Subject: DN100 sprinkler shut-off valve

We install and service sprinkler systems in warehouses and car parks. We need a hand-operated DN100 PN16 butterfly valve that tells the alarm panel when someone starts to close it. We would take 3,000 a year.

It goes into a 52 mm gap (ISO 5752 series 20) between EN 1092 PN16 flanges: 220 mm outside, eight M16 bolts on a 180 mm circle straddling the vertical, pipe bore 107 mm. Our fitters don't want loose gaskets. One person lifts it in, so keep it under 10 kg. Risers are cramped: nothing more than 330 mm above the pipe centreline or 150 mm to either side, cable apart.

It must shut off 16 bar from either side, in water up to 60 °C, and pass 24 bar on the shell and 17.6 bar across the closed valve. It stands open for years, often in the rain. Then one person must close it with no more than 250 N at the handwheel rim. We want 6 to 10 turns, to avoid water hammer, and it must stay wherever it is left. The position must be visible from the handwheel side.

Two separate changeover contacts must operate within two turns of leaving full open, one for the 24 V panel loop and one for a bell. A third contact reports fully shut. All need at least 3 A at 250 V.

Some sites later fit an electric actuator with an ISO 5211 F07 base and a 14 mm square socket, which accepts a stem standing up to 36 mm above the flange. The change must be possible without draining the pipe. Our workshop must be able to renew the seals.

Your factory cost should be near 150 dollars. We assume the usual valve maker's set-up: a general machine shop with gear cutting, sheet-metal work and assembly, and outside foundries, forges, die casters, rubber and plastics moulders, platers, heat treaters and catalogue suppliers.

---

**What the water and the hand do to it**

At 16 bar the closed disc, 101.2 mm across, carries 1.6 × π × 50.6² = 12.9 kN, or 6.4 kN per stem. I estimate up to 55 N·m to turn it out of a rubber seat after years at rest.

The second load case is a person heaving on the wheel with 300 N when the disc is blocked or against its stop. With fresh grease I take 30% efficiency from wheel to stem. A 106 mm wheel and a 32:1 gear then give 300 × 0.053 × 32 × 0.30 = 153 N·m.

**Choosing the layout**

| Question | Option | Verdict |
|---|---|---|
| Body | Own flanges, 220 mm | Two flanges 19 mm thick weigh about 7 kg alone; with neck, disc and drive it passes 10 kg |
| | Wafer, clamped by the pipe bolts | Chosen |
| Closure | Offset disc on a narrow seat ring | Favours one flow direction and needs flange gaskets |
| | Liner bonded to the body | Can't be renewed in a workshop |
| | Centred disc in a loose rubber liner | Chosen: seals both ways and on both flanges |
| Drive | Lever | A quarter turn shuts it: water hammer |
| | Spur gears | The flow can drive them back, so they need a brake |
| | Worm and sector | Chosen: slow, and holds anywhere |

The ring is 141 mm across, inside the bolts. Four cast loops pass round the nearest bolts with about 5 mm of room. The open disc reaches 24.6 mm into each pipe, where its half-width at the body face is 43.4 mm against a pipe radius of 53.5 mm. A valve hung 5 mm off centre therefore still opens.

The F07 flange stands 192 mm above the bore axis. That leaves about 64 mm between the gearbox bolt heads and the top of the pipe flange for a spanner.

**Sealing without gaskets**

The EPDM liner straddles a 38 mm band in the body. Its beads stand 1.5 mm proud of each face and seal on the pipe flanges. The disc squeezes the liner 0.6 mm a side, 12% of its 5 mm. The disc's flat hub ends press 1 mm into moulded flats round the stems.

**Stems that stay in when the drive comes off**

The stems are 16 mm. From the middle of the disc's round bearing to the middle of the first bush is 22 mm, so the upper one bends at 6,435 × 22 / 402 = 352 MPa. The lower one sits deeper in the disc, 29.5 mm from the middle of its bush, and sees up to 472 MPa. Hardened 420 bar yields at 600 MPa; a 12 mm upper stem would see 834 MPa.

With the gearbox off, 16 bar on the 22 mm seal land pushes the upper stem out with 608 N. A collar on the stem bears on a washer, held by a circlip in the neck. The collar also carries two O-rings. The 14 mm square ends 32 mm above the flange, within the actuator's 36 mm, and starts at the bottom of the flange's centring recess, 3 mm down. The gearbox grips it only from 12.5 mm up, but with an 18 mm round below that, an actuator whose socket starts lower couldn't seat.

The lower stem is only a pivot behind a screw plug. An M6 thread in its end draws it out for a liner change.

**Eight turns, and no way back**

Six to ten turns means 24:1 to 40:1. With old grease I assume 15% efficiency. At 24:1 the rim would need 55 / (24 × 0.15 × 0.053) = 288 N, which is too much. At 32:1 it needs 216 N. At 40:1 the turns sit on the limit and the gear grows.

The worm is module 2, single start, on a 24 mm pitch diameter: a lead angle of 4.76°. It holds down to a friction coefficient of about 0.075.

Only a sector is toothed, since the travel is 90°. The free side carries a cam and a stop lug on the same casting. Two M6 screws set the ends of travel. At 153 N·m and 21 mm radius a screw takes 7.3 kN, or 363 MPa, against 640 MPa for class 8.8.

**Signals that can't be left behind**

The two tamper microswitches sit inside the gearbox and follow the gear, out of reach. The cam holds them down at full open. They reach their trip point after about 8° of disc travel, 0.7 turn, and are wholly free by about 1.4 turns. Their plate slides 1.5 mm each way for setting.

A yellow flag on the gear lies parallel to the disc. Its top is 21 mm above the handwheel, so it shows from that side. When shut it presses an enclosed limit switch. Fixed in round holes, with its plunger about 3 mm in, this would change about 5° or more before the stop, and the panel could read shut too soon. So the bracket has slots along the plunger and slides back up to 4 mm, under two screws reached from above. Set 0.5 mm past the trip point, about 13 mm from the axis, the contact changes about 2° before the stop.

**Materials and processes at 3,000 a year**

This volume pays for patterns and simple moulds, but not for press tools for the sheet parts. The cost aim settles the disc: nickel-plated ductile iron, not cast stainless steel. It also puts the gearbox in grey iron.

| Piece | Material | Process and what it asks |
|---|---|---|
| Body | Ductile iron | Sand cast, machined, powder coated; parting through the loops, 1.5° draft |
| Liner | EPDM | Compression moulded; even walls |
| Disc | Ductile iron | Cast, turned, broached, nickel plated; chip room under the blind square |
| Stems, input shaft | Stainless 420 | Turned from hardened bar, passivated; lead-in chamfers |
| Housing, cover | Grey iron | Sand cast, machined, coated; draft, feed to heavy places |
| Sector gear | Pearlitic ductile iron | Cast, turned, broached, hobbed, phosphated |
| Worm | C45 | Turned, thread cut, induction hardened, ground; run-out at the thread ends |
| Handwheel | Grey iron | Sand cast, bored, drilled, coated |
| Flag | ASA | Injection moulded; draft |
| Bracket, switch plate | DC01, galvanised DX51D | Laser cut; bracket bent, plate tapped |
| Gasket, rating plate | NBR, aluminium | Die cut; laser cut |

Bought in: lined bushes, O-rings, shaft seal, circlip and washer, plug, spring pins, dowels, screws, switches, P-clip and packing gland.

**Order of assembly**

1. Press the bushes into the body, fold in the liner and push in the greased disc.
2. Drop in the upper stem, then its washer and circlip. Fit the lower stem and plug.
3. The sector's throat wraps round the worm, so lower both into the housing in mesh. Then pass the shaft through and pin it.
4. With disc and sector both shut, bolt the gearbox to the F07 flange. Fit the handwheel and stop screws.
5. Fit the wired switch plate and set it at the open stop. Fit earth lead, clip and gland.
6. Close with gasket and cover, then add the flag and the bracket with its switch, and set it at the shut stop.

**Check against the brief**

| Target | Verdict |
|---|---|
| 52 mm gap, PN16 bolts, no loose gaskets | Met: body 52 mm, bolts clear |
| Under 10 kg | Estimated 8.4 kg; to be weighed |
| 330 mm up, 150 mm aside | Met: 293 mm and 125 mm |
| 16 bar both ways, 60 °C; 24 and 17.6 bar tests | To be tested |
| 250 N at the rim | Estimated 216 N with old grease; to be tested |
| Years in the rain | Not met yet: seals close the gearbox, but the blackened cover and bracket screws and the oiled handwheel pin will rust and must become stainless; sealing to be tested |
| 6 to 10 turns | Met: 8 |
| Stays where left | Not shown yet: the lead angle holds down to friction 0.075; to be tested under flow with the chosen grease. If it creeps, the worm needs a larger pitch diameter |
| Position visible | Met: 21 mm of blade shows over the handwheel, full width when open but only its edge, 2 to 3 mm thick, when shut |
| Tamper contacts within two turns | Met: about 0.7 turn to the trip point, 1.4 to wholly free |
| Shut contact; 3 A at 250 V | Rating met for the shut contact, 5 A at 250 V. The microswitches are 5 A types; their rating at 250 V is to be confirmed. Set in the bracket's slots, the shut contact changes about 2° before the stop; tightness at that point is to be tested. The installer wires it |
| F07 actuator, pipe full | Stem retained, 32 mm high. Its square runs down to the bottom of the flange's centring recess, so that a socket starting at the actuator's base fits too; the fit is to be tested |
| Seals renewable | Met: loose liner, drawable lower stem |
| 150 dollars | Not costed; suppliers' prices and machining times must be added up before release. The aim is served by iron castings, the plated disc and catalogue parts |

Weak spots, the second and third still open:

- The neck is tall. Valves of this size usually have the flange 145 to 176 mm up, so this one takes up more height.
- The disc square yields at about 155 N·m, hardly above the 153 N·m of a 300 N heave. Very slippery grease, at friction 0.075, lifts the worm's efficiency to about 50% and the heave to 254 N·m, which would twist it. The 14 mm square at the top yields at about 195 N·m, and the actuator fixes its size. So the upper stem needs a stronger steel before release, with a yield of at least 1,000 MPa.
- The same heave puts about 375 MPa on a gear tooth root if one tooth takes it all. The pearlitic grade, with 420 MPa yield, is therefore essential. At 254 N·m even that fails, with about 620 MPa: the gear must become wider or stronger, and the stop screws, then at 602 MPa, M8.
- The 0.6 mm squeeze is at the upper end of what I would use and costs torque.
- Both microswitches are set together, not singly.
- The stem bushes have no shoulders, so a fixture must set their depth.
- The handwheel rim may hide a shrinkage void; section a first casting.

design.py (build123d, millimetres) builds the pieces and their assembly, and ends with product, the parts list, where each made piece names the folder of its shop programs. Its other words: bodies: what moves as one, the first standing still; joins: how the copies of a body hold; joints: a tree, each at 0 in the pose drawn; flexible: thin and springy; stops: copies that meet at the end of a range; couples: gears, screws, belts and cables; followers: pushed along until they touch; cables: drawn only; order: each copy with the way it comes from, and how far; show: about six seconds of the product at work; stands: false if it is held, hung or bolted down; mounted: what a wall, door or bench holds; yearly: how many are made in a year; spec: the ratings, loads, sizes and flows of such a product. Part 1 of 2:

FILE: design.py
"""Wafer butterfly valve DN100 PN16 with a worm gearbox, flag and tamper switches. It stands shut."""
import math

from build123d import *

DRAFT = 1.5  # on cast walls
BLEND = 3  # fillets of castings
PLAY = 0.05  # running fits, taken off the shaft
POINT = 140  # drill point; holes are lists of (diameter, depth) steps
LEAD_IN = 0.6  # at 30 degrees, where an O-ring or a bush enters a bore

# Body, about the middle of the bore
AXIS_Z, TOP = 111, 192  # from the bore axis to the bottom and to the top flange
RING_R, RING_EDGE, FACE = 70.5, 2, 52  # face to face ISO 5752 series 20, between EN 1092 PN16 flanges
BAND_R, BAND_W, RECESS_R = 55, 38, 64  # the band that the seat straddles
NECK_R, BOSS_R, COLLAR_R = 20, 18, 25
FLANGE_R, FLANGE_T, BOLT_PCD, BOLT_HOLE = 45, 11, 70, 9  # ISO 5211 F07
UNDER, FLANGE_EDGE = TOP - FLANGE_T, 1.5
PAD_W, PAD_Y, PAD_TOP, PAD_RAMP = 27, 20.5, 163, 6
LOOP, LOOP_R, LOOP_BAR, LOOP_T = [(0, 114.5), (63, 99), (41, 40)], 20, 8, 10  # round the M16 flange bolts
PILOT_D, PILOT_H = 55, 3  # ISO 5211 F07 centring recess
# The stem's collar bears on the retainer, and a bore circlip holds that in the neck with the gearbox off
RETAINER_D, RETAINER_T, CLIP_BORE, CLIP_GROOVE, CLIP_T = 34, 3, 35, 37, 1.5  # DIN 472
CLIP_TOP, RETAINER_SEAT, LAND_D, LAND_END, BUSH_END = 6, 11, 22, 26.5, 47  # depths under the flange; the seal land lies above the top bush
NECK_HOLE = [(PILOT_D, PILOT_H), (CLIP_BORE, CLIP_TOP), (CLIP_GROOVE, CLIP_TOP + CLIP_T + 0.1), (CLIP_BORE, RETAINER_SEAT), (LAND_D, LAND_END), (20, BUSH_END), (18, 142)]
BOSS_HOLE = [(26, 5.5), (20, 23), (18.5, 27), (18, 61)]  # plug M20 x 1.5 and bush
PLATE_W, PLATE_H, PLATE_T, PLATE_Z, PLATE_HOLE = 25, 42, 0.5, 139.5, 2.3
PLATE_PINS, DRIVE_PIN_HOLE = [(-9.5, -4), (9.5, -4)], [(2, 6)]

# Seat and disc
BORE_R, MOUTH_R, SEAT_W, BEAD_W, BEAD_H = 50, 52, 53, 5, 1
SQUEEZE, HUB_SQUEEZE, SEAT_HOLE = 0.6, 1, 15.2  # 12% of the rubber under the rim and under the hubs
DISC_R, DISC_T, DISC_RIM, DISC_EDGE = BORE_R + SQUEEZE, 13.5, 4.5, 1  # thick enough for the 12.9 kN of 16 bar
HUB_END, HUB_R, NOSE_R, NOSE_Z = 48, 13, 11, 21

# Stems
STEM_D, HEAD_D, DISC_SQUARE, SQUARE_R, GEAR_SQUARE = 16, 18, 13, 1.5, 14  # ISO 5211 square 14 at the top
DRIVE_HOLE, DRIVE_END = [(STEM_D, 9), (DISC_SQUARE + 0.5, 31)], 26  # with room for the broach's chips
PIVOT_HOLE = [(STEM_D, 23), (STEM_D - 0.25, 24)]
BUSH_L, PLUG_L, PLUG_COLLAR, PLUG_RING = 20, 14, 4, 1.5
GROOVE_W, GROOVE_DEPTH = 2.65, 1.6  # for 2 mm O-rings
STEM_FOOT, STEM_TOP, HEAD_Z, SQUARE_Z = HUB_END - DRIVE_END + 1, TOP + 32, TOP - BUSH_END - 1, TOP - PILOT_H  # the square starts at the bottom of the recess, for sockets that start at an actuator's base
COLLAR_FOOT, COLLAR_TOP, COLLAR_PLAY = TOP - LAND_END + 0.3, TOP - RETAINER_SEAT - 0.2, 0.2
DISC_SQUARE_L, STEM_RINGS = 17, (COLLAR_FOOT + 4.5, COLLAR_TOP - 4.5)
PIVOT_L, PULLER_HOLE = 68.2, [(6, 12), (5, 15)]  # an M6 screw draws the lower stem

# Gearbox, from the middle of its underside
BOX_X, BOX_FRONT, BOX_STEP, BOX_BACK, BARREL_X, BARREL_Z, BARREL_R = 51, -58, 21, 66, 46, 5, 18
STOP_WALL = 32  # the left wall runs on past the stop screws
HOUSING_H, GASKET_T, GASKET_GAP, COVER_H, COVER_EDGE = 39.7, 1, 0.8, 10.5, 2
COVER_RECESS, WORM_RECESS, WORM_RECESS_L, WORM_RECESS_W = 2, 5, 38, 20  # the cover's web feeds its rim as it freezes, and is thin only over the worm
COVER_Z, SPIGOT_H = HOUSING_H + GASKET_GAP, PILOT_H - 0.5
LIP_R, LIP_H = 17, 2  # round the gear's bearing, under the flag's skirt: rain on the cover stays out
FLOOR, THRUST_Z, THRUST_R, ROOM_X, ROOM_BACK, POCKET_X, WALL = 10, 11.5, 19, 40, 31, 27, 6
POCKET_Y, POCKET_L, POCKET_Z = 42, 35, 16  # milled between the worm's bushes
FRONT_SCREWS, BACK_SCREWS = [(-45, -49), (45, -49)], [(-37, 58.5), (37, 58.5)]
COVER_HOLE, COVER_CLEAR, COUNTERBORE = [(5, 12), (4.2, 15)], 5.5, (10, 5.5)  # M5
DOWELS, DOWEL_D, DOWEL_L = [(-45.5, 0), (45.5, 0)], 4, 12  # they carry the side load of the gear's upper bearing
DOWEL_HOLE = [(DOWEL_D, DOWEL_L / 2), (DOWEL_D - 0.2, DOWEL_L / 2 + 1)]
BOLTS = [(BOLT_PCD / 2 * math.cos(math.radians(a)), BOLT_PCD / 2 * math.sin(math.radians(a))) for a in (45, 135, 225, 315)]
GLAND_Y, GLAND_Z, GLAND_D, GLAND_THREAD, SPOT_X = -33, 22.5, 20, 7, 49  # M20 x 1.5, over a spot face
# The gland screw squeezes a rubber insert against a shoulder in the wall, and has 1 left to take up
GLAND_HOLE, GLAND_WALL, TAKE_UP, GLAND_WASHER = [(GLAND_D, 8.5), (GLAND_D - 1.5, 13), (12, 17.5)], 33, 1, 1
GLAND_SPOT, STOP_SPOT, STOP_Y, STOP_Z, STOP_X, STOP_L, THREAD_SEAL = 28, 14, 21, 15.5, 8, 50, 1.3  # stop screws M6

# Inner switches and their leads
MICRO_AT, MICRO_T, MICRO_PITCH = (-7.2, -36.4), 6.4, 9.5  # subminiature; the cam holds the rollers midway between tripping and bottoming
PAD_Z, CARRIER_T, CARRIER_SPAN, CARRIER_W, CARRIER_SET = 19.5, 2, 30, 12, 1.5  # the switch plate slides 1.5 each way to set the trip point
MICRO_HOLES, CARRIER_SLOTS = ([(s * pitch / 2, 0) for s in (-1, 1)] for pitch in (MICRO_PITCH, CARRIER_SPAN))
CARRIER_SCREWS = [(MICRO_AT[0] + x, MICRO_AT[1]) for x, _ in CARRIER_SLOTS]
WIRE_D, LEAD_CIRCLE, WRAP_D = 2.2, 4, 11  # six switch leads round the earth lead
EARTH_AT, CLAMP_AT, CLAMP_TURN, CLAMP_REACH, CLAMP_Z = (-34, -31), (26.5, -45.5), -60, 11, 4.2  # earth screw, and the screw of the leads' P-clip
PADS = [[(-42, -36), (-28, -36), (-28, -26, 5), (-42, -26)], [(-32, -41.5, 4), (-17, -41.5, 4), (-17, -31.5, 4), (-32, -31.5)],
        [(2.5, -54), (42, -54), (42, -40), (24, -40, 3), (14, -31.5, 3), (2.5, -31.5, 4)]]
PAD_SCREWS, M4_HOLE, M4_WASHER = [*CARRIER_SCREWS, EARTH_AT, CLAMP_AT], [(4, 9), (3.3, 12)], 0.8

# Worm gear, single start, right hand
MODULE, TEETH, PRESSURE, BACKLASH, WORM_PITCH_D = 2, 32, 25, 0.3, 24  # 25 degrees for broad roots; the backlash allows for the gear's end float
LEAD, HELIX = math.pi * MODULE, math.degrees(math.atan(MODULE / WORM_PITCH_D))
PITCH_R, TRAVEL = MODULE * TEETH / 2, 90
WORM_Y, WORM_Z, GEAR_W, TIP_R = PITCH_R + WORM_PITCH_D / 2, 27, 14, PITCH_R + 1.5 * MODULE
THROAT_R, HOB_R = WORM_PITCH_D / 2 - MODULE, WORM_PITCH_D / 2 + 1.25 * MODULE  # the rim and the roots of the teeth wrap round the worm
JOURNAL_D, GEAR_HUB_R, LUG_R, CAM_R, CAM_ANGLES = 28, 17, 27, 22, (168, 184)
GEAR_FOOT, GEAR_SHOULDER, GEAR_TOP = 0.5, COVER_Z - 0.3, COVER_Z + COVER_H + LIP_H
GEAR_RINGS = THRUST_Z / 2, GEAR_TOP - 3
# The socket is blind, so that no rain runs down the stem; the broach's chips break off in an undercut
GEAR_SOCKET = 33.5
GEAR_HOLE = [(20, 12.5), (GEAR_SQUARE + 0.5, GEAR_SOCKET), (20, GEAR_SOCKET + 4), (GEAR_SQUARE + 0.5, GEAR_SOCKET + 5)]
FLAG_Z, FLAG_STUB_D, FLAG_KEY = GEAR_TOP + 2.5, 18, 4  # a square with one corner cut off carries the flag one way only
WORM_L, THREAD_L, WORM_COLLAR, WORM_PIN_X, PIN_D = 51.8, 28, 18.5, 20, 4
WORM_R, WORM_ROOT_R = WORM_PITCH_D / 2 + MODULE, WORM_PITCH_D / 2 - 1.25 * MODULE
WORM_GAP = LEAD / 2 - 2.5 * MODULE * math.tan(math.radians(PRESSURE))  # at the root
SHAFT_D, SHAFT_FROM, SHAFT_TO, WHEEL_PIN = 12, -38, 113, 17.5
SHAFT_BUSH_D, SEAL_D, SEAL_W = 14, 19, 5
BUSH_CHAMFER = 1  # ISO 3547 flanged bush: it clears the bend behind the flange and leads the bush in
SHAFT_HOLE = [(SEAL_D, SEAL_W), (SHAFT_BUSH_D, 85), (SHAFT_BUSH_D - 0.25, 86)]

# Handwheel, from the face of its hub
RIM_R, RIM_IN, RIM_BACK, RIM_MID, RIM_FRONT, ARROW_R, ARROW_AXIS = 53, 41, -1.5, 5, 12, 47, 20
WHEEL_HUB_R, WHEEL_HUB_L, WHEEL_NECK_R, SPOKE_W, SPOKE_T = 17.5, 24, 10.5, 14, 8
SPOKE, SPOKE_ANGLE, SPOKE_BLEND = [(12, -7), (45, RIM_MID)], -95, 1.5  # radius and height of its two ends

# Flag, bracket and limit switch
FLAG_R, FLAG_T, FLAG_SOCKET, BLADE_W, BLADE_H, BLADE_T, BLADE_Y = 25, 2.5, 2, 42, 45.5, 3.5, 5.5
SKIRT_R, SKIRT_T, SKIRT_H = LIP_R + 1.5, 1.5, 3.5
SHEET, BEND_R, BRACKET_H, BRACKET_LEFT, BRACKET_RIGHT = 1, 1, 9, -37, 27
BRACKET_NARROW, BRACKET_BACK, FOOT_BACK, TONGUE_Y, RELIEF = -27, -9, -35, -69, 1.5
SWITCH_W, SWITCH_L, SWITCH_X, PLUNGER_Z = 27, 59.5, 13.5, 13.5
PLUNGER_STROKE, PLUNGER_PRESSED = 5.5, 3  # it switches within 1.5 and has 4 of overtravel; the shut flag holds it 3 in until the bracket is set back
SWITCH_SCREWS, M4_CLEAR = [(21, -64), (6, -36)], 4.5  # from below
BRACKET_SET, M5_WASHER = 4, 1  # the bracket slides back from the flag, to set the shut contact just before the stop

UP = (Align.CENTER, Align.CENTER, Align.MIN)
DOWN = (Align.CENTER, Align.CENTER, Align.MAX)
FLIP, TO_X, TO_LEFT, TO_FRONT = Rot(180, 0, 0), Rot(0, 90, 0), Rot(0, -90, 0), Rot(90, 0, 0)


def polar(r, angle):
    return r * math.cos(math.radians(angle)), r * math.sin(math.radians(angle))


def slope(height, angle=DRAFT):
    return height * math.tan(math.radians(angle))


def outline(*corners):
    """A face through (x, y) or (x, y, corner radius)."""
    with BuildSketch() as face:
        Polygon(*[c[:2] for c in corners], align=None)
        for x, y, r in (c for c in corners if len(c) == 3):
            fillet(face.vertices().sort_by_distance((x, y, 0))[0], r)
    return face.sketch if face.face().normal_at().Z > 0 else Sketch([-face.face()])


def turned(*corners):
    """A solid about z, from (r, z) or (r, z, corner radius)."""
    with BuildPart() as solid:
        with BuildSketch(Plane.XZ):
            add(outline(*corners))
        revolve(axis=Axis.Z)
    return solid.part


def hole(steps, point=POINT):
    """A stepped hole down from z = 0 that ends in the drill's point."""
    tops, (d, end) = [0] + [depth for _, depth in steps], steps[-1]
    wall = [p for (size, depth), top in zip(steps, tops) for p in ((size / 2, -top), (size / 2, -depth))]
    return turned((0, 0), *wall, (0, -end - slope(d / 2, 90 - point / 2)))


def lead_in(d, wider=LEAD_IN):
    """The mouth of a bore that runs down from z = 0."""
    return turned((0, 0), (d / 2 + wider, 0), (d / 2, -slope(wider, 60)), (0, -slope(wider, 60)))


def keyed_square(size):
    a = size / 2
    return [(-a, a), (a - FLAG_KEY, a), (a, a - FLAG_KEY), (a, -a), (-a, -a)]


def ring_groove(d, z, play=PLAY):
    """The walls of an O-ring groove in a shaft, going up."""
    low, high = z - GROOVE_W / 2, z + GROOVE_W / 2
    return [((d - play) / 2, low), (d / 2 - GROOVE_DEPTH, low), (d / 2 - GROOVE_DEPTH, high), ((d - play) / 2, high)]


def blended(base, *others):
    """Joins half castings one by one, with a fillet round each foot."""
    for other in others:
        joined = base + other
        base = joined.fillet(BLEND, [e for e in new_edges(base, other, combined=joined) if e.center().Y < -0.01])
    return base


def body_half(pad):
    """The casting in front of its parting, with or without the pad for the rating plate."""
    with BuildPart() as ring:
        with BuildSketch():
            add(outline((BAND_R, 0), (BAND_R, -FACE / 2), (RING_R - slope(FACE / 2), -FACE / 2, RING_EDGE), (RING_R, 0)))
        revolve(axis=Axis.Y)
    with BuildPart() as neck:
        add(turned((0, RECESS_R), (NECK_R, RECESS_R - 4), (NECK_R, UNDER - 9, 4), (COLLAR_R, UNDER - 4), (COLLAR_R, UNDER),
                   (FLANGE_R - FLANGE_EDGE, UNDER), (FLANGE_R, UNDER + FLANGE_EDGE), (FLANGE_R, TOP), (0, TOP)))
        if pad:
            with BuildPart() as flat:
                with BuildSketch(Plane.XZ), Locations((0, RECESS_R)):
                    Rectangle(PAD_W, PAD_TOP + PAD_RAMP - RECESS_R, align=(Align.CENTER, Align.MIN))
                extrude(amount=PAD_Y, taper=DRAFT)
                chamfer(flat.edges().group_by(Axis.Y)[0].sort_by(Axis.Z)[-1], PAD_RAMP)  # it runs out into the neck
        split(bisect_by=Plane.XZ)
    boss = split(turned((0, -AXIS_Z - 9), (BOSS_R, -AXIS_Z - 9), (BOSS_R, 4 - RECESS_R), (0, -RECESS_R)), Plane.XZ)
    with BuildPart() as loop:
        with BuildSketch(Plane.XZ):
            with BuildLine():
                FilletPolyline(LOOP, radius=LOOP_R)
                offset(amount=LOOP_BAR, side=Side.RIGHT)
            make_face()
        extrude(amount=LOOP_T / 2, dir=(0, -1, 0), taper=2 * DRAFT)
        fillet(loop.edges().group_by(Axis.Y)[0].filter_by(lambda e: e.length > LOOP_BAR + 1), 2)
        Cylinder(RECESS_R + 1, FACE, rotation=(90, 0, 0), mode=Mode.SUBTRACT)
        split(bisect_by=Plane.YZ.offset(BOSS_R - 4))
    loops = [Rot(0, angle, 0) * side for side in (loop.part, mirror(loop.part, Plane.YZ)) for angle in (0, 180)]
    return blended(ring.part, neck.part, boss, *loops)


def body_casting():
    """The boss is still long."""
    return body_half(pad=True) + mirror(body_half(pad=False), Plane.XZ)


def make_body():
    with BuildPart() as body:
        add(body_casting())
        with Locations((0, 0, -AXIS_Z)):
            Cylinder(RING_R, 20, align=DOWN, mode=Mode.SUBTRACT)
        with Locations(*[Plane.XZ.offset(s * FACE / 2) for s in (-1, 1)]):  # recesses for the seat's flanges
            Cylinder(RECESS_R, FACE - BAND_W, mode=Mode.SUBTRACT)
        with Locations((0, 0, TOP)):
            add(hole(NECK_HOLE), mode=Mode.SUBTRACT)
            with Locations(*BOLTS):
                Hole(BOLT_HOLE / 2, FLANGE_T)
        with Locations(Pos(0, 0, -AXIS_Z) * FLIP):
            add(hole(BOSS_HOLE), mode=Mode.SUBTRACT)
            with Locations((0, 0, -BOSS_HOLE[2][1])):
                add(lead_in(STEM_D + 2, 0.2), mode=Mode.SUBTRACT)
        for d, depth in ((LAND_D, RETAINER_SEAT), (HEAD_D + 2, LAND_END)):
            with Locations((0, 0, TOP - depth)):
                add(lead_in(d), mode=Mode.SUBTRACT)
        with Locations(*[Pos(x, -PAD_Y, PLATE_Z + z) * TO_FRONT for x, z in PLATE_PINS]):
            add(hole(DRIVE_PIN_HOLE), mode=Mode.SUBTRACT)
    return body.part


def make_seat():
    face, flat = SEAT_W / 2, HUB_END - HUB_SQUEEZE
    with BuildPart() as seat:
        with BuildSketch():
            add(outline((BORE_R, 0), (BAND_R, 0), (BAND_R, BAND_W / 2), (RECESS_R, BAND_W / 2), (RECESS_R, face + BEAD_H, 1.5),
                        (RECESS_R - BEAD_W + BEAD_H, face + BEAD_H, 1.5), (RECESS_R - BEAD_W, face), (MOUTH_R, face, 2), (BORE_R, DISC_RIM)))
            mirror(about=Plane.XZ)
        revolve(axis=Axis.Y)
        with BuildPart(mode=Mode.PRIVATE) as pad:  # the flat that a hub seals on
            with Locations((0, 0, flat)):
                Cone(HUB_R + 4.5, HUB_R + 10, BAND_R - flat, align=UP)
            Cylinder(BAND_R - 1, SEAT_W, rotation=(90, 0, 0), mode=Mode.INTERSECT)
        add(pad.part)
        add(pad.part, rotation=(180, 0, 0))
        Cylinder(SEAT_HOLE / 2, 2 * RECESS_R, mode=Mode.SUBTRACT)
    return seat.part


def disc_casting():
    """The rim and the hubs are still long."""
    with BuildPart() as lens:
        with BuildSketch():
            with BuildLine():
                crown = TangentArc((0, -DISC_T / 2), (DISC_R + 9, -DISC_RIM / 3), tangent=(1, 0))
                Polyline(crown @ 1, (DISC_R + 9, 0), (0, 0), crown @ 0)
            make_face()
        revolve(axis=Axis.Y)
    with BuildPart() as hub:
        with BuildSketch(Plane.XZ):
            with BuildLine():
                side = Line((HUB_R + 0.5, DISC_R + 4), (NOSE_R, NOSE_Z))
                nose = TangentArc(side @ 1, (0, NOSE_Z - NOSE_R + 0.8), tangent=side % 1)
                Polyline(nose @ 1, (0, DISC_R + 4), side @ 0)
            make_face()
        revolve(axis=Axis.Z)
        split(bisect_by=Plane.XZ)
    half = blended(lens.part, hub.part, Rot(0, 180, 0) * hub.part)
    return half + mirror(half, Plane.XZ)


def make_disc():
    with BuildPart() as disc:
        add(disc_casting())
        Sphere(DISC_R, mode=Mode.INTERSECT)
        rim = disc.faces().filter_by(GeomType.SPHERE).filter_by(lambda f: f.radius > DISC_R - 1)
        fillet(rim.edges().filter_by(lambda e: abs(e.center().Y) > 1), DISC_EDGE)  # so that it doesn't cut the seat
        Box(3 * DISC_R, 3 * DISC_R, 2 * HUB_END, mode=Mode.INTERSECT)
        with Locations((0, 0, HUB_END)):
            add(hole(DRIVE_HOLE, 118), mode=Mode.SUBTRACT)
        with BuildSketch(Plane.XY.offset(HUB_END)):
            RectangleRounded(DISC_SQUARE, DISC_SQUARE, SQUARE_R)
        extrude(amount=-DRIVE_END, mode=Mode.SUBTRACT)
        with Locations(Pos(0, 0, -HUB_END) * FLIP):
            add(hole(PIVOT_HOLE), mode=Mode.SUBTRACT)
    return disc.part


def stem_profile():
    r, head, collar = (STEM_D - PLAY) / 2, (HEAD_D - PLAY) / 2, (LAND_D - COLLAR_PLAY) / 2
    return [(r - 1, STEM_FOOT), (r, STEM_FOOT + 1), (r, HEAD_Z - 3), (head, HEAD_Z), (head, COLLAR_FOOT), (collar - 0.5, COLLAR_FOOT), (collar, COLLAR_FOOT + 0.5),
            *[p for z in STEM_RINGS for p in ring_groove(LAND_D, z, COLLAR_PLAY)], (collar, COLLAR_TOP), (head, COLLAR_TOP), (head, STEM_TOP - 1), (head - 1, STEM_TOP)]


def make_upper_stem():
    with BuildPart() as stem:
        add(turned((0, STEM_FOOT), *stem_profile(), (0, STEM_TOP)))
        for size, z, length in ((DISC_SQUARE, STEM_FOOT, DISC_SQUARE_L), (GEAR_SQUARE, SQUARE_Z, STEM_TOP - SQUARE_Z)):
            with BuildSketch(Plane.XY.offset(z)):
                Circle(HEAD_D)
                RectangleRounded(size - PLAY, size - PLAY, SQUARE_R, mode=Mode.SUBTRACT)
            extrude(amount=length, mode=Mode.SUBTRACT)
    return stem.part


def rod(d, length, edge=1):
    with BuildPart() as bar:
        Cylinder((d - PLAY) / 2, length, align=UP)
        chamfer(bar.edges().filter_by(GeomType.CIRCLE), edge)
    return bar.part


def make_lower_stem():
    with BuildPart() as stem:
        add(rod(STEM_D, PIVOT_L))
        with Locations(FLIP):
            add(hole(PULLER_HOLE), mode=Mode.SUBTRACT)
    return stem.part


def make_rating_plate():
    with BuildPart() as plate:
        with BuildSketch():
            RectangleRounded(PLATE_W, PLATE_H, 1.5)
            with Locations(*PLATE_PINS):
                Circle(PLATE_HOLE / 2, mode=Mode.SUBTRACT)
        extrude(amount=PLATE_T)
    return plate.part

def box_corners():
    return [(-BOX_X, BOX_FRONT, 4), (BOX_X, BOX_FRONT, 4), (BOX_X, BOX_STEP, 3), (BARREL_X, BOX_STEP + 2, 2), (BARREL_X, BOX_BACK, 3),
            (-BARREL_X, BOX_BACK, 3), (-BARREL_X, STOP_WALL + 2, 2), (-BOX_X, STOP_WALL, 3)]


def room_corners(pocket=POCKET_X):
    side = [(ROOM_X, BOX_FRONT + WALL, 8), (ROOM_X, ROOM_BACK, 6), (pocket, ROOM_BACK, 2), (pocket, BOX_BACK - WALL + 0.5, 5)]
    return side + [(-x, y, r) for x, y, r in reversed(side)]

def core_corners():
    """The wall is thicker behind the gland."""
    return [(GLAND_WALL, BOX_FRONT + WALL, 6), (GLAND_WALL, GLAND_Y + 14, 5), (ROOM_X, GLAND_Y + 19, 5), *room_corners(POCKET_X - 1.5)[1:]]


def housing_outside():
    with BuildPart() as block:
        with BuildSketch(Plane.XY.offset(HOUSING_H)):
            add(outline(*box_corners()))
        extrude(amount=-HOUSING_H, taper=1)
        fillet(block.edges().group_by(Axis.Z)[0], 1.5)
        with BuildSketch(Plane.YZ):  # the barrel round the worm
            add(outline((BOX_STEP + 1, -9), (BOX_STEP + 2, BARREL_Z), (BOX_BACK - slope(HOUSING_H - BARREL_Z, 1) - 0.2, BARREL_Z, BARREL_R),
                        (BOX_BACK + 0.5, HOUSING_H + 9), (BOX_BACK + 9, HOUSING_H + 9), (BOX_BACK + 9, -9)))
        extrude(amount=BOX_X + 1, both=True, mode=Mode.SUBTRACT)
        Cone(FLANGE_R - 1, FLANGE_R, FLOOR, align=UP)  # ISO 5211 F07 pad
    return block.part


def housing_room(stock=0):
    """The cored room, with stock on the boss and the pads that stand in it.."""
    with BuildPart() as room:
        with BuildSketch(Plane.XY.offset(HOUSING_H)):
            add(outline(*core_corners()))
        extrude(amount=FLOOR - HOUSING_H, taper=DRAFT)
        fillet(room.edges().group_by(Axis.Z)[0], BLEND)
        with BuildSketch(Plane.YZ):
            add(outline((BOX_FRONT, FLOOR - 1), (BOX_BACK - WALL - 0.5, FLOOR - 1, BARREL_R - 2), (BOX_BACK - WALL + 1.5, HOUSING_H), (BOX_FRONT, HOUSING_H)))
        extrude(amount=BOX_X, both=True, mode=Mode.INTERSECT)
        with Locations((0, 0, FLOOR)):  # thrust boss of the gear
            Cone(THRUST_R + 0.2 * (THRUST_Z - FLOOR), THRUST_R - 0.2 * stock, THRUST_Z + stock - FLOOR, align=UP, mode=Mode.SUBTRACT)
        for corners in PADS:  # for the switch plate, the earth screw and the P-clip
            with BuildSketch(Plane.XY.offset(FLOOR)):
                add(outline(*corners))
            extrude(amount=PAD_Z + stock - FLOOR, taper=2, mode=Mode.SUBTRACT)
    return room.part


def make_housing():
    with BuildPart() as housing:
        add(housing_outside())
        add(housing_room(), mode=Mode.SUBTRACT)
        Cylinder((PILOT_D - PLAY) / 2, SPIGOT_H, align=DOWN)  # ISO 5211 F07 spigot
        with Locations((0, 0, THRUST_Z)):  # bearing, with a lead-in for the O-ring
            CounterSinkHole(JOURNAL_D / 2, JOURNAL_D / 2 + LEAD_IN, THRUST_Z + SPIGOT_H, 60)
        with Locations(*BOLTS):
            Cylinder(4, FLOOR, align=UP, mode=Mode.SUBTRACT)
        with BuildSketch(Plane.XY.offset(POCKET_Z)):  # faces for the flanges of the worm's bushes
            with Locations((0, POCKET_Y)):
                RectangleRounded(2 * POCKET_X, POCKET_L, 5.5)
        extrude(amount=HOUSING_H, mode=Mode.SUBTRACT)
        for places, z, steps in ((FRONT_SCREWS + BACK_SCREWS, HOUSING_H, COVER_HOLE), (DOWELS, HOUSING_H, DOWEL_HOLE), (PAD_SCREWS, PAD_Z, M4_HOLE)):
            with Locations(*[(x, y, z) for x, y in places]):
                add(hole(steps), mode=Mode.SUBTRACT)
        with Locations(Pos(BARREL_X, WORM_Y, WORM_Z) * TO_X):
            add(hole(SHAFT_HOLE), mode=Mode.SUBTRACT)
        with Locations(Pos(-POCKET_X, WORM_Y, WORM_Z) * TO_X, Pos(POCKET_X, WORM_Y, WORM_Z) * TO_LEFT):
            Cone(SHAFT_BUSH_D / 2, SHAFT_BUSH_D / 2 + BUSH_CHAMFER, BUSH_CHAMFER, align=DOWN, mode=Mode.SUBTRACT)
        with Locations(Pos(SPOT_X, GLAND_Y, GLAND_Z) * TO_X):
            Cylinder(GLAND_SPOT / 2, BOX_X - SPOT_X, align=UP, mode=Mode.SUBTRACT)
            add(hole(GLAND_HOLE), mode=Mode.SUBTRACT)
        with Locations(*[Pos(-SPOT_X, s * STOP_Y, STOP_Z) * TO_LEFT for s in (-1, 1)]):
            Cylinder(STOP_SPOT / 2, BOX_X - SPOT_X, align=UP, mode=Mode.SUBTRACT)
            Cylinder(3, SPOT_X - ROOM_X + 2, align=DOWN, mode=Mode.SUBTRACT)
    return housing.part


def cover_casting():
    """Parted just under its rounded top edge."""
    with BuildPart() as cover:
        with BuildSketch():
            add(outline(*box_corners()))
        extrude(amount=COVER_H, taper=-1)
        fillet(cover.edges().group_by(Axis.Z)[-1], COVER_EDGE)
        with Locations((0, 0, COVER_H)):
            Cone(LIP_R + 0.3, LIP_R, LIP_H, align=UP)
        with BuildPart(mode=Mode.SUBTRACT) as recess:
            with BuildSketch():
                add(outline(*room_corners()))
            extrude(amount=COVER_RECESS, taper=3)
            Cone(THRUST_R, THRUST_R + 0.5, COVER_RECESS, align=UP, mode=Mode.SUBTRACT)
            fillet(recess.edges().group_by(Axis.Z)[-1], 2)
            with BuildSketch(), Locations((0, WORM_Y)):
                RectangleRounded(WORM_RECESS_L, WORM_RECESS_W, 5)
            extrude(amount=WORM_RECESS, taper=3)
            fillet(recess.edges().group_by(Axis.Z)[-1], 2)
    return cover.part


def make_cover():
    with BuildPart() as cover:
        add(cover_casting())
        with Locations(FLIP):
            CounterSinkHole(JOURNAL_D / 2, JOURNAL_D / 2 + LEAD_IN, COVER_H + LIP_H, 60)
        with Locations(*[Pos(x, y) * FLIP for x, y in DOWELS]):
            add(hole(DOWEL_HOLE), mode=Mode.SUBTRACT)
        with Locations(*FRONT_SCREWS):
            Hole(COVER_CLEAR / 2)
        with Locations(*[(x, y, COVER_H) for x, y in BACK_SCREWS]):  # sunk heads
            CounterBoreHole(COVER_CLEAR / 2, COUNTERBORE[0] / 2, COUNTERBORE[1])
    return cover.part


def make_gasket():
    with BuildPart() as gasket:
        with BuildSketch():
            add(outline(*box_corners()))
            add(outline(*room_corners()), mode=Mode.SUBTRACT)
            with Locations(*FRONT_SCREWS, *BACK_SCREWS):
                Circle(COVER_CLEAR / 2, mode=Mode.SUBTRACT)
            with Locations(*DOWELS):
                Circle(DOWEL_D / 2, mode=Mode.SUBTRACT)
        extrude(amount=GASKET_T)
    return gasket.part


def gear_casting(stock=0):
    """Parted under the teeth: sector and cam above, stop lug below."""
    parting, overrun = Plane.XY.offset(WORM_Z - GEAR_W / 2), 1.5 * 360 / TEETH
    with BuildPart() as gear:
        with BuildSketch(parting):
            Circle(TIP_R + 2)
            add(outline((0, 0), polar(3 * TIP_R, -overrun), polar(3 * TIP_R, TRAVEL / 2), polar(3 * TIP_R, TRAVEL + overrun)), mode=Mode.INTERSECT)
        extrude(amount=GEAR_W, taper=1)
        with BuildSketch(parting):
            add(outline(polar(GEAR_HUB_R - 2, CAM_ANGLES[0] - 32), polar(CAM_R + 1.5, CAM_ANGLES[0] + 2), polar(CAM_R + 1.5, CAM_ANGLES[1] - 2), polar(GEAR_HUB_R - 2, CAM_ANGLES[1] + 32)))
        extrude(amount=GEAR_W, taper=1)
        with BuildSketch(parting):
            Circle(LUG_R)
            with Locations((-STOP_X, STOP_X)):
                Rectangle(2 * LUG_R, 2 * LUG_R, align=(Align.MIN, Align.MAX), mode=Mode.INTERSECT)
        extrude(amount=THRUST_Z - stock - parting.origin.Z, taper=1)
        low, high, r = THRUST_Z - stock, GEAR_SHOULDER + stock, JOURNAL_D / 2 + 1.5
        add(turned((0, GEAR_FOOT - stock), (r, GEAR_FOOT - stock), (r + 0.3, low), (GEAR_HUB_R - 0.3, low), (GEAR_HUB_R, parting.origin.Z),
                   (GEAR_HUB_R - 0.6, high), (r + 0.3, high), (r, FLAG_Z + stock), (0, FLAG_Z + stock)))
    return gear.part


def gap_section(z):
    """A tooth gap on the x axis, at z above the worm's axis: what the worm's thread rolls out of the wheel in that plane."""
    lean, rise, tip = slope(1, PRESSURE), MODULE / 2, math.sqrt(HOB_R ** 2 - z ** 2)

    def flank(side, y):
        r, depth = math.hypot(y, z), y - WORM_PITCH_D / 2
        thread = side * (LEAD / 4 + BACKLASH / 2 - (r - WORM_PITCH_D / 2) * lean) + rise * math.atan2(z, y)
        contact = depth / (side * lean * y / r + rise * z / r ** 2)  # where the flank's normal meets the pitch point
        return Vector(PITCH_R - depth, contact, z).rotate(Axis.Z, math.degrees((thread - contact) / PITCH_R))

    with BuildLine() as gap:
        one, other = (Spline([flank(side, tip + (THROAT_R - 1.5 - tip) * k / 5) for k in range(6)]) for side in (1, -1))
        ThreePointArc(one @ 0, (*polar(WORM_Y - tip, math.degrees(rise * math.atan2(z, tip) / PITCH_R)), z), other @ 0)
        Line(one @ 1, other @ 1)
    return gap.wire()


def make_sector_gear():
    r = (JOURNAL_D - PLAY) / 2
    with BuildPart() as gear:
        add(gear_casting())
        add(turned((0, GEAR_FOOT), (r - 0.5, GEAR_FOOT), (r, GEAR_FOOT + 0.5), *ring_groove(JOURNAL_D, GEAR_RINGS[0]), (r, THRUST_Z), (TIP_R, THRUST_Z),
                   (TIP_R, GEAR_SHOULDER), (r, GEAR_SHOULDER), *ring_groove(JOURNAL_D, GEAR_RINGS[1]), (r, GEAR_TOP - 0.5), (r - 0.5, GEAR_TOP),
                   (FLAG_STUB_D / 2, GEAR_TOP), (FLAG_STUB_D / 2, FLAG_Z), (0, FLAG_Z)), mode=Mode.INTERSECT)
        with BuildSketch(Plane.XY.offset(GEAR_TOP)):
            Circle(FLAG_STUB_D)
            add(outline(*keyed_square(GEAR_SQUARE - PLAY)), mode=Mode.SUBTRACT)
        extrude(amount=FLAG_Z - GEAR_TOP, mode=Mode.SUBTRACT)
        with BuildSketch(Plane.XY.offset(WORM_Z - GEAR_W / 2)):  # crest of the switch cam
            add(outline((0, 0), polar(TIP_R, CAM_ANGLES[0] - 15), polar(TIP_R, CAM_ANGLES[1] + 15)))
            Circle(CAM_R, mode=Mode.SUBTRACT)
        extrude(amount=GEAR_W, mode=Mode.SUBTRACT)
        with Locations((0, 0, WORM_Z)):
            Torus(WORM_Y, THROAT_R, mode=Mode.SUBTRACT)
            with PolarLocations(0, 12, -1.5 * 360 / TEETH, 12 * 360 / TEETH):
                add(Solid.make_loft([gap_section((GEAR_W + 1) * k / 6) for k in range(-3, 4)]), mode=Mode.SUBTRACT)
        with Locations(FLIP):
            add(hole(GEAR_HOLE), mode=Mode.SUBTRACT)
        with BuildSketch():
            RectangleRounded(GEAR_SQUARE, GEAR_SQUARE, SQUARE_R)
        extrude(amount=GEAR_SOCKET, mode=Mode.SUBTRACT)
        with Locations((0, 0, FLAG_Z)):
            add(hole(M4_HOLE), mode=Mode.SUBTRACT)
    return gear.part


def worm_profile():
    side = [(WORM_R, THREAD_L / 2 - 2), (WORM_COLLAR / 2, THREAD_L / 2 + 1), (WORM_COLLAR / 2, WORM_L / 2 - 0.5), (WORM_COLLAR / 2 - 0.5, WORM_L / 2)]
    return [(r, -z) for r, z in reversed(side)] + side


def make_worm():
    with BuildSketch(Plane.XZ) as section:
        wide = WORM_GAP / 2 + slope(WORM_R + 0.5 - WORM_ROOT_R, PRESSURE)
        Polygon((WORM_ROOT_R, -WORM_GAP / 2), (WORM_R + 0.5, -wide), (WORM_R + 0.5, wide), (WORM_ROOT_R, WORM_GAP / 2), align=None)
    groove = sweep(section.sketch, Helix(LEAD, LEAD, WORM_ROOT_R), is_frenet=True)
    with BuildPart() as worm:
        add(turned((SHAFT_D / 2, -WORM_L / 2), *worm_profile(), (SHAFT_D / 2, WORM_L / 2)))
        for turn in range(-3, 3):
            with Locations((0, 0, (turn + 0.25) * LEAD)):
                add(groove, mode=Mode.SUBTRACT)
        with Locations(Pos(0, 0, WORM_PIN_X) * TO_X):
            Hole(PIN_D / 2)
    return worm.part


def make_input_shaft():
    with BuildPart() as shaft:
        with Locations((0, 0, SHAFT_FROM)):
            add(rod(SHAFT_D, SHAFT_TO - SHAFT_FROM))
        with Locations(Pos(0, 0, WORM_PIN_X) * TO_X, Pos(0, 0, SHAFT_TO - WHEEL_PIN) * TO_X):
            Hole(PIN_D / 2)
    return shaft.part


def handwheel_casting():
    lean = slope(RIM_FRONT - RIM_MID, 3)
    with BuildPart() as wheel:
        add(turned((RIM_IN + 0.3, RIM_BACK, 5), (RIM_R - 0.3, RIM_BACK, 5), (RIM_R, RIM_MID), (RIM_R - lean, RIM_FRONT, 2.5), (RIM_IN + lean, RIM_FRONT, 2), (RIM_IN, RIM_MID)))
        add(turned((0, -WHEEL_HUB_L), (WHEEL_NECK_R, -WHEEL_HUB_L, 1), (WHEEL_NECK_R + 0.5, -12, 1.5), (WHEEL_HUB_R - 0.3, -12, 3), (WHEEL_HUB_R, -6),
                   (WHEEL_HUB_R - 0.5, 0, 3), (11, 0), (9.5, -1), (0, -1)))
        with BuildPart(mode=Mode.PRIVATE) as spoke:
            for r, z in SPOKE:
                with BuildSketch(Plane.YZ.offset(r)):
                    with Locations((0, z)):
                        Ellipse(SPOKE_W / 2, SPOKE_T / 2)
            loft()
        with PolarLocations(0, 3, SPOKE_ANGLE):
            add(spoke.part)
        fillet(wheel.edges(Select.NEW), SPOKE_BLEND)
        with BuildSketch(Plane.XY.offset(RIM_FRONT)) as arrow:  # the two direction arrows
            with BuildLine():
                CenterArc((0, 0), ARROW_R, 90, 12)
            trace(line_width=2)
            add(outline(polar(ARROW_R - 2.2, 101), polar(ARROW_R + 2.2, 101), polar(ARROW_R, 110)))
            mirror(about=Plane.XZ.rotated((0, 0, ARROW_AXIS)))
        extrude(amount=-0.5, mode=Mode.SUBTRACT)
    return wheel.part


def make_handwheel():
    with BuildPart() as wheel:
        add(handwheel_casting())
        Hole(SHAFT_D / 2)
        with Locations(Pos(0, 0, -WHEEL_PIN) * TO_X):
            Cylinder(PIN_D / 2, 2 * WHEEL_HUB_R, mode=Mode.SUBTRACT)
    return wheel.part


def make_flag():
    with BuildPart() as flag:
        Cone(FLAG_R, FLAG_R - slope(FLAG_T, 1), FLAG_T, align=UP)
        with BuildSketch(Plane.XY.offset(FLAG_T)):
            with Locations((0, BLADE_Y + BLADE_T / 2)):
                Rectangle(BLADE_W, BLADE_T)
        extrude(amount=BLADE_H - FLAG_T, taper=1)
        fillet(flag.edges().filter_by(Axis.Y).group_by(Axis.Z)[-1], 4)
        fillet(flag.edges().filter_by(GeomType.LINE).filter_by_position(Axis.Z, FLAG_T - 0.01, FLAG_T + 0.01), 0.8)
        with BuildSketch():  # socket for the gear's square
            RectangleRounded(GEAR_SQUARE + 4.4, GEAR_SQUARE + 4.4, 2)
        extrude(amount=-FLAG_SOCKET, taper=1)
        with BuildSketch():
            add(outline(*keyed_square(GEAR_SQUARE + 0.2)))
        extrude(amount=-FLAG_SOCKET, taper=-0.6, mode=Mode.SUBTRACT)
        add(turned((SKIRT_R - 0.1, 0), (SKIRT_R, -SKIRT_H), (SKIRT_R + SKIRT_T, -SKIRT_H), (SKIRT_R + SKIRT_T + 0.1, 0)))
        Hole(M4_CLEAR / 2)
    return flag.part


def bracket_plan():
    return [(-BOX_X, BOX_FRONT), (SWITCH_X - SWITCH_W / 2, BOX_FRONT), (SWITCH_X - SWITCH_W / 2, TONGUE_Y), (BRACKET_RIGHT, TONGUE_Y),
            (BRACKET_RIGHT, BOX_FRONT - RELIEF), (BRACKET_RIGHT - 3, BOX_FRONT - RELIEF), (BRACKET_RIGHT - 3, BOX_FRONT), (BOX_X, BOX_FRONT),
            (BOX_X, FOOT_BACK), (BRACKET_RIGHT + 7, BRACKET_BACK), (SWITCH_X - SWITCH_W / 2, BRACKET_BACK), (SWITCH_X - SWITCH_W / 2, BRACKET_NARROW), (-BOX_X, BRACKET_NARROW)]


def make_bracket():
    left, right, top, inner, outer = BRACKET_LEFT, BRACKET_RIGHT, BRACKET_H, BEND_R, BEND_R + SHEET
    with BuildPart() as bracket:
        with BuildSketch(Plane.XZ):
            add(outline((-BOX_X, 0), (left + SHEET, 0, outer), (left + SHEET, top - SHEET, inner), (right - SHEET, top - SHEET, inner), (right - SHEET, 0, outer), (BOX_X, 0),
                        (BOX_X, SHEET), (right, SHEET, inner), (right, top, outer), (left, top, outer), (left, SHEET, inner), (-BOX_X, SHEET)))
        extrude(amount=-BOX_FRONT)
        with Locations((SWITCH_X, BOX_FRONT, top)):  # tongue under the switch
            Box(SWITCH_W, BOX_FRONT - TONGUE_Y, SHEET, align=(Align.CENTER, Align.MAX, Align.MAX))
        with BuildSketch():
            add(outline(*bracket_plan()))
            with Locations(*[(x, y + BRACKET_SET / 2) for x, y in FRONT_SCREWS]):
                SlotCenterToCenter(BRACKET_SET, COVER_CLEAR, rotation=90, mode=Mode.SUBTRACT)
            with Locations(*SWITCH_SCREWS):
                Circle(M4_CLEAR / 2, mode=Mode.SUBTRACT)
        extrude(amount=top, mode=Mode.INTERSECT)
    return bracket.part


def carrier_corners():
    """Notched under the switches' terminals."""
    x, y, notch = CARRIER_SPAN / 2 + 5, CARRIER_W / 2, 10
    return [(-x, y, 3), (x, y, 3), (x, -y, 3), (notch, -y, 1), (notch, -3, 1), (-notch, -3, 1), (-notch, -y, 1), (-x, -y, 3)]


def make_switch_plate():
    with BuildPart() as plate:
        with BuildSketch():
            add(outline(*carrier_corners()))
            with Locations(*CARRIER_SLOTS):
                SlotCenterToCenter(2 * CARRIER_SET, M4_CLEAR, rotation=90, mode=Mode.SUBTRACT)
            with Locations(*MICRO_HOLES):  # M2
                Circle(1, mode=Mode.SUBTRACT)
        extrude(amount=CARRIER_T)
    return plate.part


# Bought parts
def tube(bore, outside, length):
    return turned((bore / 2, 0), (outside / 2, 0), (outside / 2, length), (bore / 2, length))


def hexagon(flats, height):
    with BuildPart() as prism:
        edge = 0.08 * flats
        add(turned((0, 0), (flats / 2, 0), (flats / 2 + edge, 0.6 * edge), (flats / 2 + edge, height - 0.6 * edge), (flats / 2, height), (0, height)))
        with BuildSketch():
            RegularPolygon(flats / 2, 6, major_radius=False)
        extrude(amount=height, mode=Mode.INTERSECT)
    return prism.part


def screw(d, length, head=None, key=0, cross=0):
    with BuildPart() as part:
        add(turned((0, 0), (0, -length), (0.4 * d, -length), (d / 2, 0.1 * d - length), (d / 2, 0)))
        if head:
            add(head)
        with BuildSketch(Plane.XY.offset(part.part.bounding_box().max.Z)):
            if key:
                RegularPolygon(key / 2, 6, major_radius=False)
            if cross:
                Rectangle(cross, cross / 5)
                Rectangle(cross / 5, cross)
        if key or cross:
            extrude(amount=-0.7 * key - 0.4 * cross, mode=Mode.SUBTRACT)
    return part.part


def cap_screw(d, length, head, key):
    return screw(d, length, turned((0, 0), (head / 2, 0), (head / 2, d, 0.1 * d), (0, d)), key)


def make_nut():
    with BuildPart() as nut:
        add(hexagon(10, 5.2))
        Hole(3)
    return nut.part


def slit(ring, width):
    with BuildPart() as part:
        add(ring)
        Box(width, 50, 100, align=(Align.CENTER, Align.MAX, Align.CENTER), mode=Mode.SUBTRACT)
    return part.part


def spring_pin(length):
    with BuildPart() as pin:
        Cylinder(PIN_D / 2, length, align=DOWN)
        chamfer(pin.edges().filter_by(GeomType.CIRCLE), 0.75, 0.4)
        Hole(PIN_D / 2 - 0.8)
    return slit(pin.part, 0.48)


def make_dowel():
    with BuildPart() as dowel:
        Cylinder(DOWEL_D / 2, DOWEL_L, align=UP)
        chamfer(dowel.edges().filter_by(GeomType.CIRCLE), 0.4)
    return dowel.part

def make_circlip():
    with BuildPart() as clip:
        with BuildSketch():
            Circle(CLIP_GROOVE / 2)
            with Locations((0, -0.7)):
                Circle(15.8, mode=Mode.SUBTRACT)
            with Locations((-5.9, -14.4), (5.9, -14.4)):
                Circle(2.6)
                Circle(1.25, mode=Mode.SUBTRACT)
        extrude(amount=CLIP_T)
    return slit(clip.part, 6.8)


def make_gland():
    with BuildPart() as gland:
        add(hexagon(24, 9))
        Cylinder(GLAND_D / 2, GLAND_THREAD, align=DOWN)
        with Locations((0, 0, 9)):
            CounterBoreHole(6.5, 8.5, 6)
    return gland.part

def make_gland_insert():
    """As squeezed: it swells against the bore, and each hole closes on its lead."""
    with BuildPart() as insert:
        Cylinder(GLAND_HOLE[1][0] / 2 + 0.2, GLAND_HOLE[1][1] + TAKE_UP - GLAND_THREAD - GLAND_WASHER + 0.3, align=UP)
        with Locations((0, 0), *[polar(LEAD_CIRCLE, 60 * k) for k in range(6)]):
            Hole(0.9 * WIRE_D / 2)
    return insert.part


def make_p_clip():
    """From its screw; closed on the seven leads."""
    with BuildPart() as clip:
        with BuildSketch(Plane.XZ.offset(-5)):
            with Locations((-CLAMP_REACH, 0)):
                Rectangle(CLAMP_REACH + 5, 2.4, align=(Align.MIN, Align.MIN))
            with Locations((-CLAMP_REACH, CLAMP_Z)):
                Circle(CLAMP_Z)
                Circle(3, mode=Mode.SUBTRACT)
        extrude(amount=10)
        fillet(clip.edges().filter_by(Axis.Z).group_by(Axis.X)[-1], 4)
        Hole(2.2)
    return clip.part


def make_microswitch_case():
    # Two changeover switches report the open valve
    with BuildPart() as case:
        with Locations((0, 2.2)):
            Box(19.8, 10.2, MICRO_T, align=UP)
        with Locations(*MICRO_HOLES):
            Hole(2.35 / 2)
        with Locations(MICRO_HINGE):  # groove for the lever's hinge
            Cylinder(0.65, 3.8, mode=Mode.SUBTRACT)
        with Locations((-2.5, 5.9, MICRO_T / 2)):  # the plunger's guide
            Box(2.9, 2.8, 2.1, mode=Mode.SUBTRACT)
    return case.part


def make_microswitch_terminals():
    with BuildPart() as tabs:
        with Locations(*[(x, -6.1, MICRO_T / 2) for x in MICRO_TABS]):
            Box(0.5, 6.4, 3.2)
    return tabs.part


def make_microswitch_lever():
    with BuildPart() as lever:
        with Locations(Location(MICRO_HINGE, (0, 0, 12.5))):
            Cylinder(0.6, 3.6)
            Box(16, 0.3, 3.6, align=(Align.MIN, Align.CENTER, Align.CENTER))
            with Locations((16, 2, 1.65), (16, 2, -1.65)):
                Box(2, 4.3, 0.3)
            with Locations((16, 3.4, 0)):
                Cylinder(2.4, 3)
                Cylinder(0.6, 4)
        with Locations(Pos(-2.5, 7.58, MICRO_T / 2) * TO_FRONT):  # plunger
            Cylinder(1, 2.55)
    return lever.part


def make_switch_base():
    """Enclosed plunger limit switch, from the middle of its head end; its two back holes are tapped M4."""
    with BuildPart() as base:
        with BuildSketch(Plane.YZ):
            add(outline((0, 0), (0, 20), (-8, 20), (-8, 17.5), (-42, 6.5), (-SWITCH_L, 6.5), (-SWITCH_L, 0)))
        extrude(amount=SWITCH_W / 2, both=True)
        fillet(base.edges().filter_by(Axis.Z), 0.8)
        with Locations(*[(x - SWITCH_X, y - BRACKET_BACK) for x, y in SWITCH_SCREWS]):
            Cylinder(2, 5.5, align=UP, mode=Mode.SUBTRACT)
        with Locations(Pos(0, 0, PLUNGER_Z) * Rot(-90, 0, 0)):
            Cylinder(6, 7, align=UP)
            Cylinder(3.05, 14, mode=Mode.SUBTRACT)
    return base.part


def make_switch_lid():
    with BuildPart() as lid:
        with BuildSketch(Plane.YZ):
            add(outline((-8, 17.5), (-8, 23.5, 1), (-50.5, 23, 1), (-50.5, 6.5), (-42, 6.5)))
        extrude(amount=SWITCH_W / 2, both=True)
        fillet(lid.edges().filter_by(lambda e: abs(e.center().X) > 13 and (e.center().Z > 22 or e.center().Y < -50)), 0.8)
    return lid.part


def make_switch_entry():
    with BuildPart() as entry:
        with BuildSketch():
            Circle(7.5)
            Rectangle(15, 8, align=(Align.CENTER, Align.MAX))
        extrude(amount=4)
        add(turned((0, 4), (7, 4), (5.5, 5.5), (5, 8.5, 1), (0, 8.5)))
        Cylinder(3, 17, mode=Mode.SUBTRACT)
    return entry.part


def make_ring_terminal():
    with BuildPart() as terminal:
        add(tube(4.3, 8, 0.75))
        with Locations((4.8, 0, 0)):
            Box(4, 2.8, 0.75, align=UP)
        with Locations(Pos(6.2, 0, 1.65) * TO_X):
            add(tube(1.8, 3.3, 4.8))
    return terminal.part


def make_terminal_sleeve():
    with BuildPart() as sleeve:
        with BuildSketch(Plane.YZ.offset(7)):
            with Locations((0, 1.65)):
                Circle(2.15)
                Circle(1.68, mode=Mode.SUBTRACT)
        extrude(amount=10)
    return sleeve.part


MICRO_TABS, MICRO_HINGE = (-8, 0.8, 8), (-8.6, 7.6, MICRO_T / 2)
BOX_Z = AXIS_Z + TOP
VALVE, BOX = Pos(0, 0, AXIS_Z), Pos(0, 0, BOX_Z)
LID, INPUT = BOX * Pos(0, 0, COVER_Z + COVER_H), BOX * Pos(0, WORM_Y, WORM_Z) * TO_X
SWITCH = LID * Pos(SWITCH_X, BRACKET_BACK, BRACKET_H)
CARRIER, EARTH, CLAMP = (BOX * Location((*place, PAD_Z), turn) for place, turn in ((MICRO_AT, 0), (EARTH_AT, -90), (CLAMP_AT, CLAMP_TURN)))
MICROS = [CARRIER * Pos(0, 0, CARRIER_T + k * MICRO_T) for k in range(2)]
STOPS = [BOX * Pos(0, s * STOP_Y, STOP_Z) * TO_LEFT for s in (-1, 1)]
GLAND = BOX * Pos(SPOT_X + TAKE_UP, GLAND_Y, GLAND_Z) * TO_X * Rot(0, 0, 30)
UNDER_FLANGE = [BOX * Pos(x, y, -FLANGE_T) * FLIP for x, y in BOLTS]
ON_WASHERS = [*[CARRIER * Pos(x, y, CARRIER_T) for x, y in CARRIER_SLOTS], CLAMP * Pos(0, 0, 2.4), BOX * Pos(0, 0, FLAG_Z + FLAG_T)]

if __name__ == "__main__":
    stem_bush, stem_ring, hub_ring = slit(tube(STEM_D, STEM_D + 2, BUSH_L), 0.2), Torus(10.25, 1), Torus(13.25, 1)
    shaft_bush = turned((6, 1), (10, 1), (10, 0), (7, 0), (7, -11), (6, -11))
    bolt, spring_washer, nut = screw(8, 22, hexagon(13, 5.3)), slit(tube(8.8, 14.8, 2), 0.5), make_nut()
    pan_screw = lambda length: screw(4, length, turned((0, 0), (4, 0), (4, 3.1, 1.8), (0, 3.1)), cross=4.4)
    drive_pin = screw(2, 5, turned((0, 0), (1.75, 0), (1.75, 1.2, 1.1), (0, 1.2)))
    washer, pad_screw = tube(4.3, 9, M4_WASHER), pan_screw(10)
    case, tabs, lever = make_microswitch_case(), make_microswitch_terminals(), make_microswitch_lever()
    assembly = Compound(children=[
        VALVE * make_body(),  # Body-1
        VALVE * make_seat(),  # Seat-1
        VALVE * make_disc(),  # Disc-1
        VALVE * make_upper_stem(),  # Upper stem-1
        Pos(0, 0, PLUG_COLLAR + PLUG_L) * make_lower_stem(),  # Lower stem-1
        *[VALVE * Pos(0, 0, z) * stem_bush for z in (BAND_R + 1, -BAND_R - 1 - BUSH_L)],  # Stem bush
        BOX * Pos(0, 0, -BUSH_END) * slit(tube(HEAD_D, HEAD_D + 2, BUSH_L), 0.2),  # Top bush-1
        *[VALVE * Pos(0, 0, z) * stem_ring for z in STEM_RINGS],  # Stem O-ring
        BOX * Pos(0, 0, -CLIP_TOP - CLIP_T - 0.05) * make_circlip(),  # Circlip-1
        BOX * Pos(0, 0, -RETAINER_SEAT) * tube(19, RETAINER_D, RETAINER_T),  # Retainer-1
        Pos(0, 0, PLUG_COLLAR) * FLIP * screw(20, PLUG_L, tube(1, 25, PLUG_COLLAR), 10),  # Plug-1
        Pos(0, 0, PLUG_COLLAR) * tube(20.2, 24, PLUG_RING),  # Plug ring-1
        VALVE * Pos(0, -PAD_Y, PLATE_Z) * TO_FRONT * make_rating_plate(),  # Rating plate-1
        *[VALVE * Pos(x, -PAD_Y - PLATE_T, PLATE_Z + z) * TO_FRONT * drive_pin for x, z in PLATE_PINS],  # Drive pin
        BOX * make_housing(),  # Housing-1
        *[place * spring_washer for place in UNDER_FLANGE],  # Spring washer
        *[place * Pos(0, 0, 2) * bolt for place in UNDER_FLANGE],  # Mounting bolt
        BOX * make_sector_gear(),  # Sector gear-1
        *[BOX * Pos(0, 0, z) * hub_ring for z in GEAR_RINGS],  # Hub O-ring
        INPUT * make_worm(),  # Worm-1
        INPUT * make_input_shaft(),  # Input shaft-1
        *[INPUT * turn * Pos(0, 0, -POCKET_X) * shaft_bush for turn in (Rot(), FLIP)],  # Shaft bush
        INPUT * Pos(0, 0, BARREL_X - SEAL_W) * tube(SHAFT_D - 0.4, SEAL_D, SEAL_W),  # Shaft seal-1
        INPUT * Pos(9, 0, WORM_PIN_X) * TO_X * spring_pin(18),  # Worm pin-1
        INPUT * Pos(0, 0, SHAFT_TO) * make_handwheel(),  # Handwheel-1
        INPUT * Pos(10, 0, SHAFT_TO - WHEEL_PIN) * TO_X * spring_pin(20),  # Handwheel pin-1
        *[place * Pos(0, 0, STOP_X + STOP_L) * screw(6, STOP_L, hexagon(10, 4)) for place in STOPS],  # Stop screw
        *[place * Pos(0, 0, SPOT_X) * tube(6, 12.7, THREAD_SEAL) for place in STOPS],  # Thread seal
        *[place * Pos(0, 0, SPOT_X + THREAD_SEAL) * nut for place in STOPS],  # Locknut
        CARRIER * make_switch_plate(),  # Switch plate-1
        *[place * case for place in MICROS],  # Microswitch
        *[place * tabs for place in MICROS],  # Microswitch terminals
        *[place * lever for place in MICROS],  # Microswitch lever
        *[MICROS[1] * Pos(x, y, MICRO_T) * cap_screw(2, 16, 3.8, 1.5) for x, y in MICRO_HOLES],  # Microswitch screw
        EARTH * make_ring_terminal(),  # Earth terminal-1
        EARTH * make_terminal_sleeve(),  # Terminal sleeve-1
        EARTH * Pos(0, 0, 0.75) * slit(tube(4.6, 7.6, 0.9), 0.3),  # Earth washer-1
        EARTH * Pos(0, 0, 0.75 + 0.9) * pan_screw(8),  # Earth screw-1
        CLAMP * make_p_clip(),  # P-clip-1
        *[place * washer for place in ON_WASHERS],  # Washer
        *[place * Pos(0, 0, M4_WASHER) * pad_screw for place in ON_WASHERS[:3]],  # Pad screw
        GLAND * Pos(0, 0, -GLAND_THREAD) * FLIP * tube(12, 18, GLAND_WASHER),  # Gland washer-1
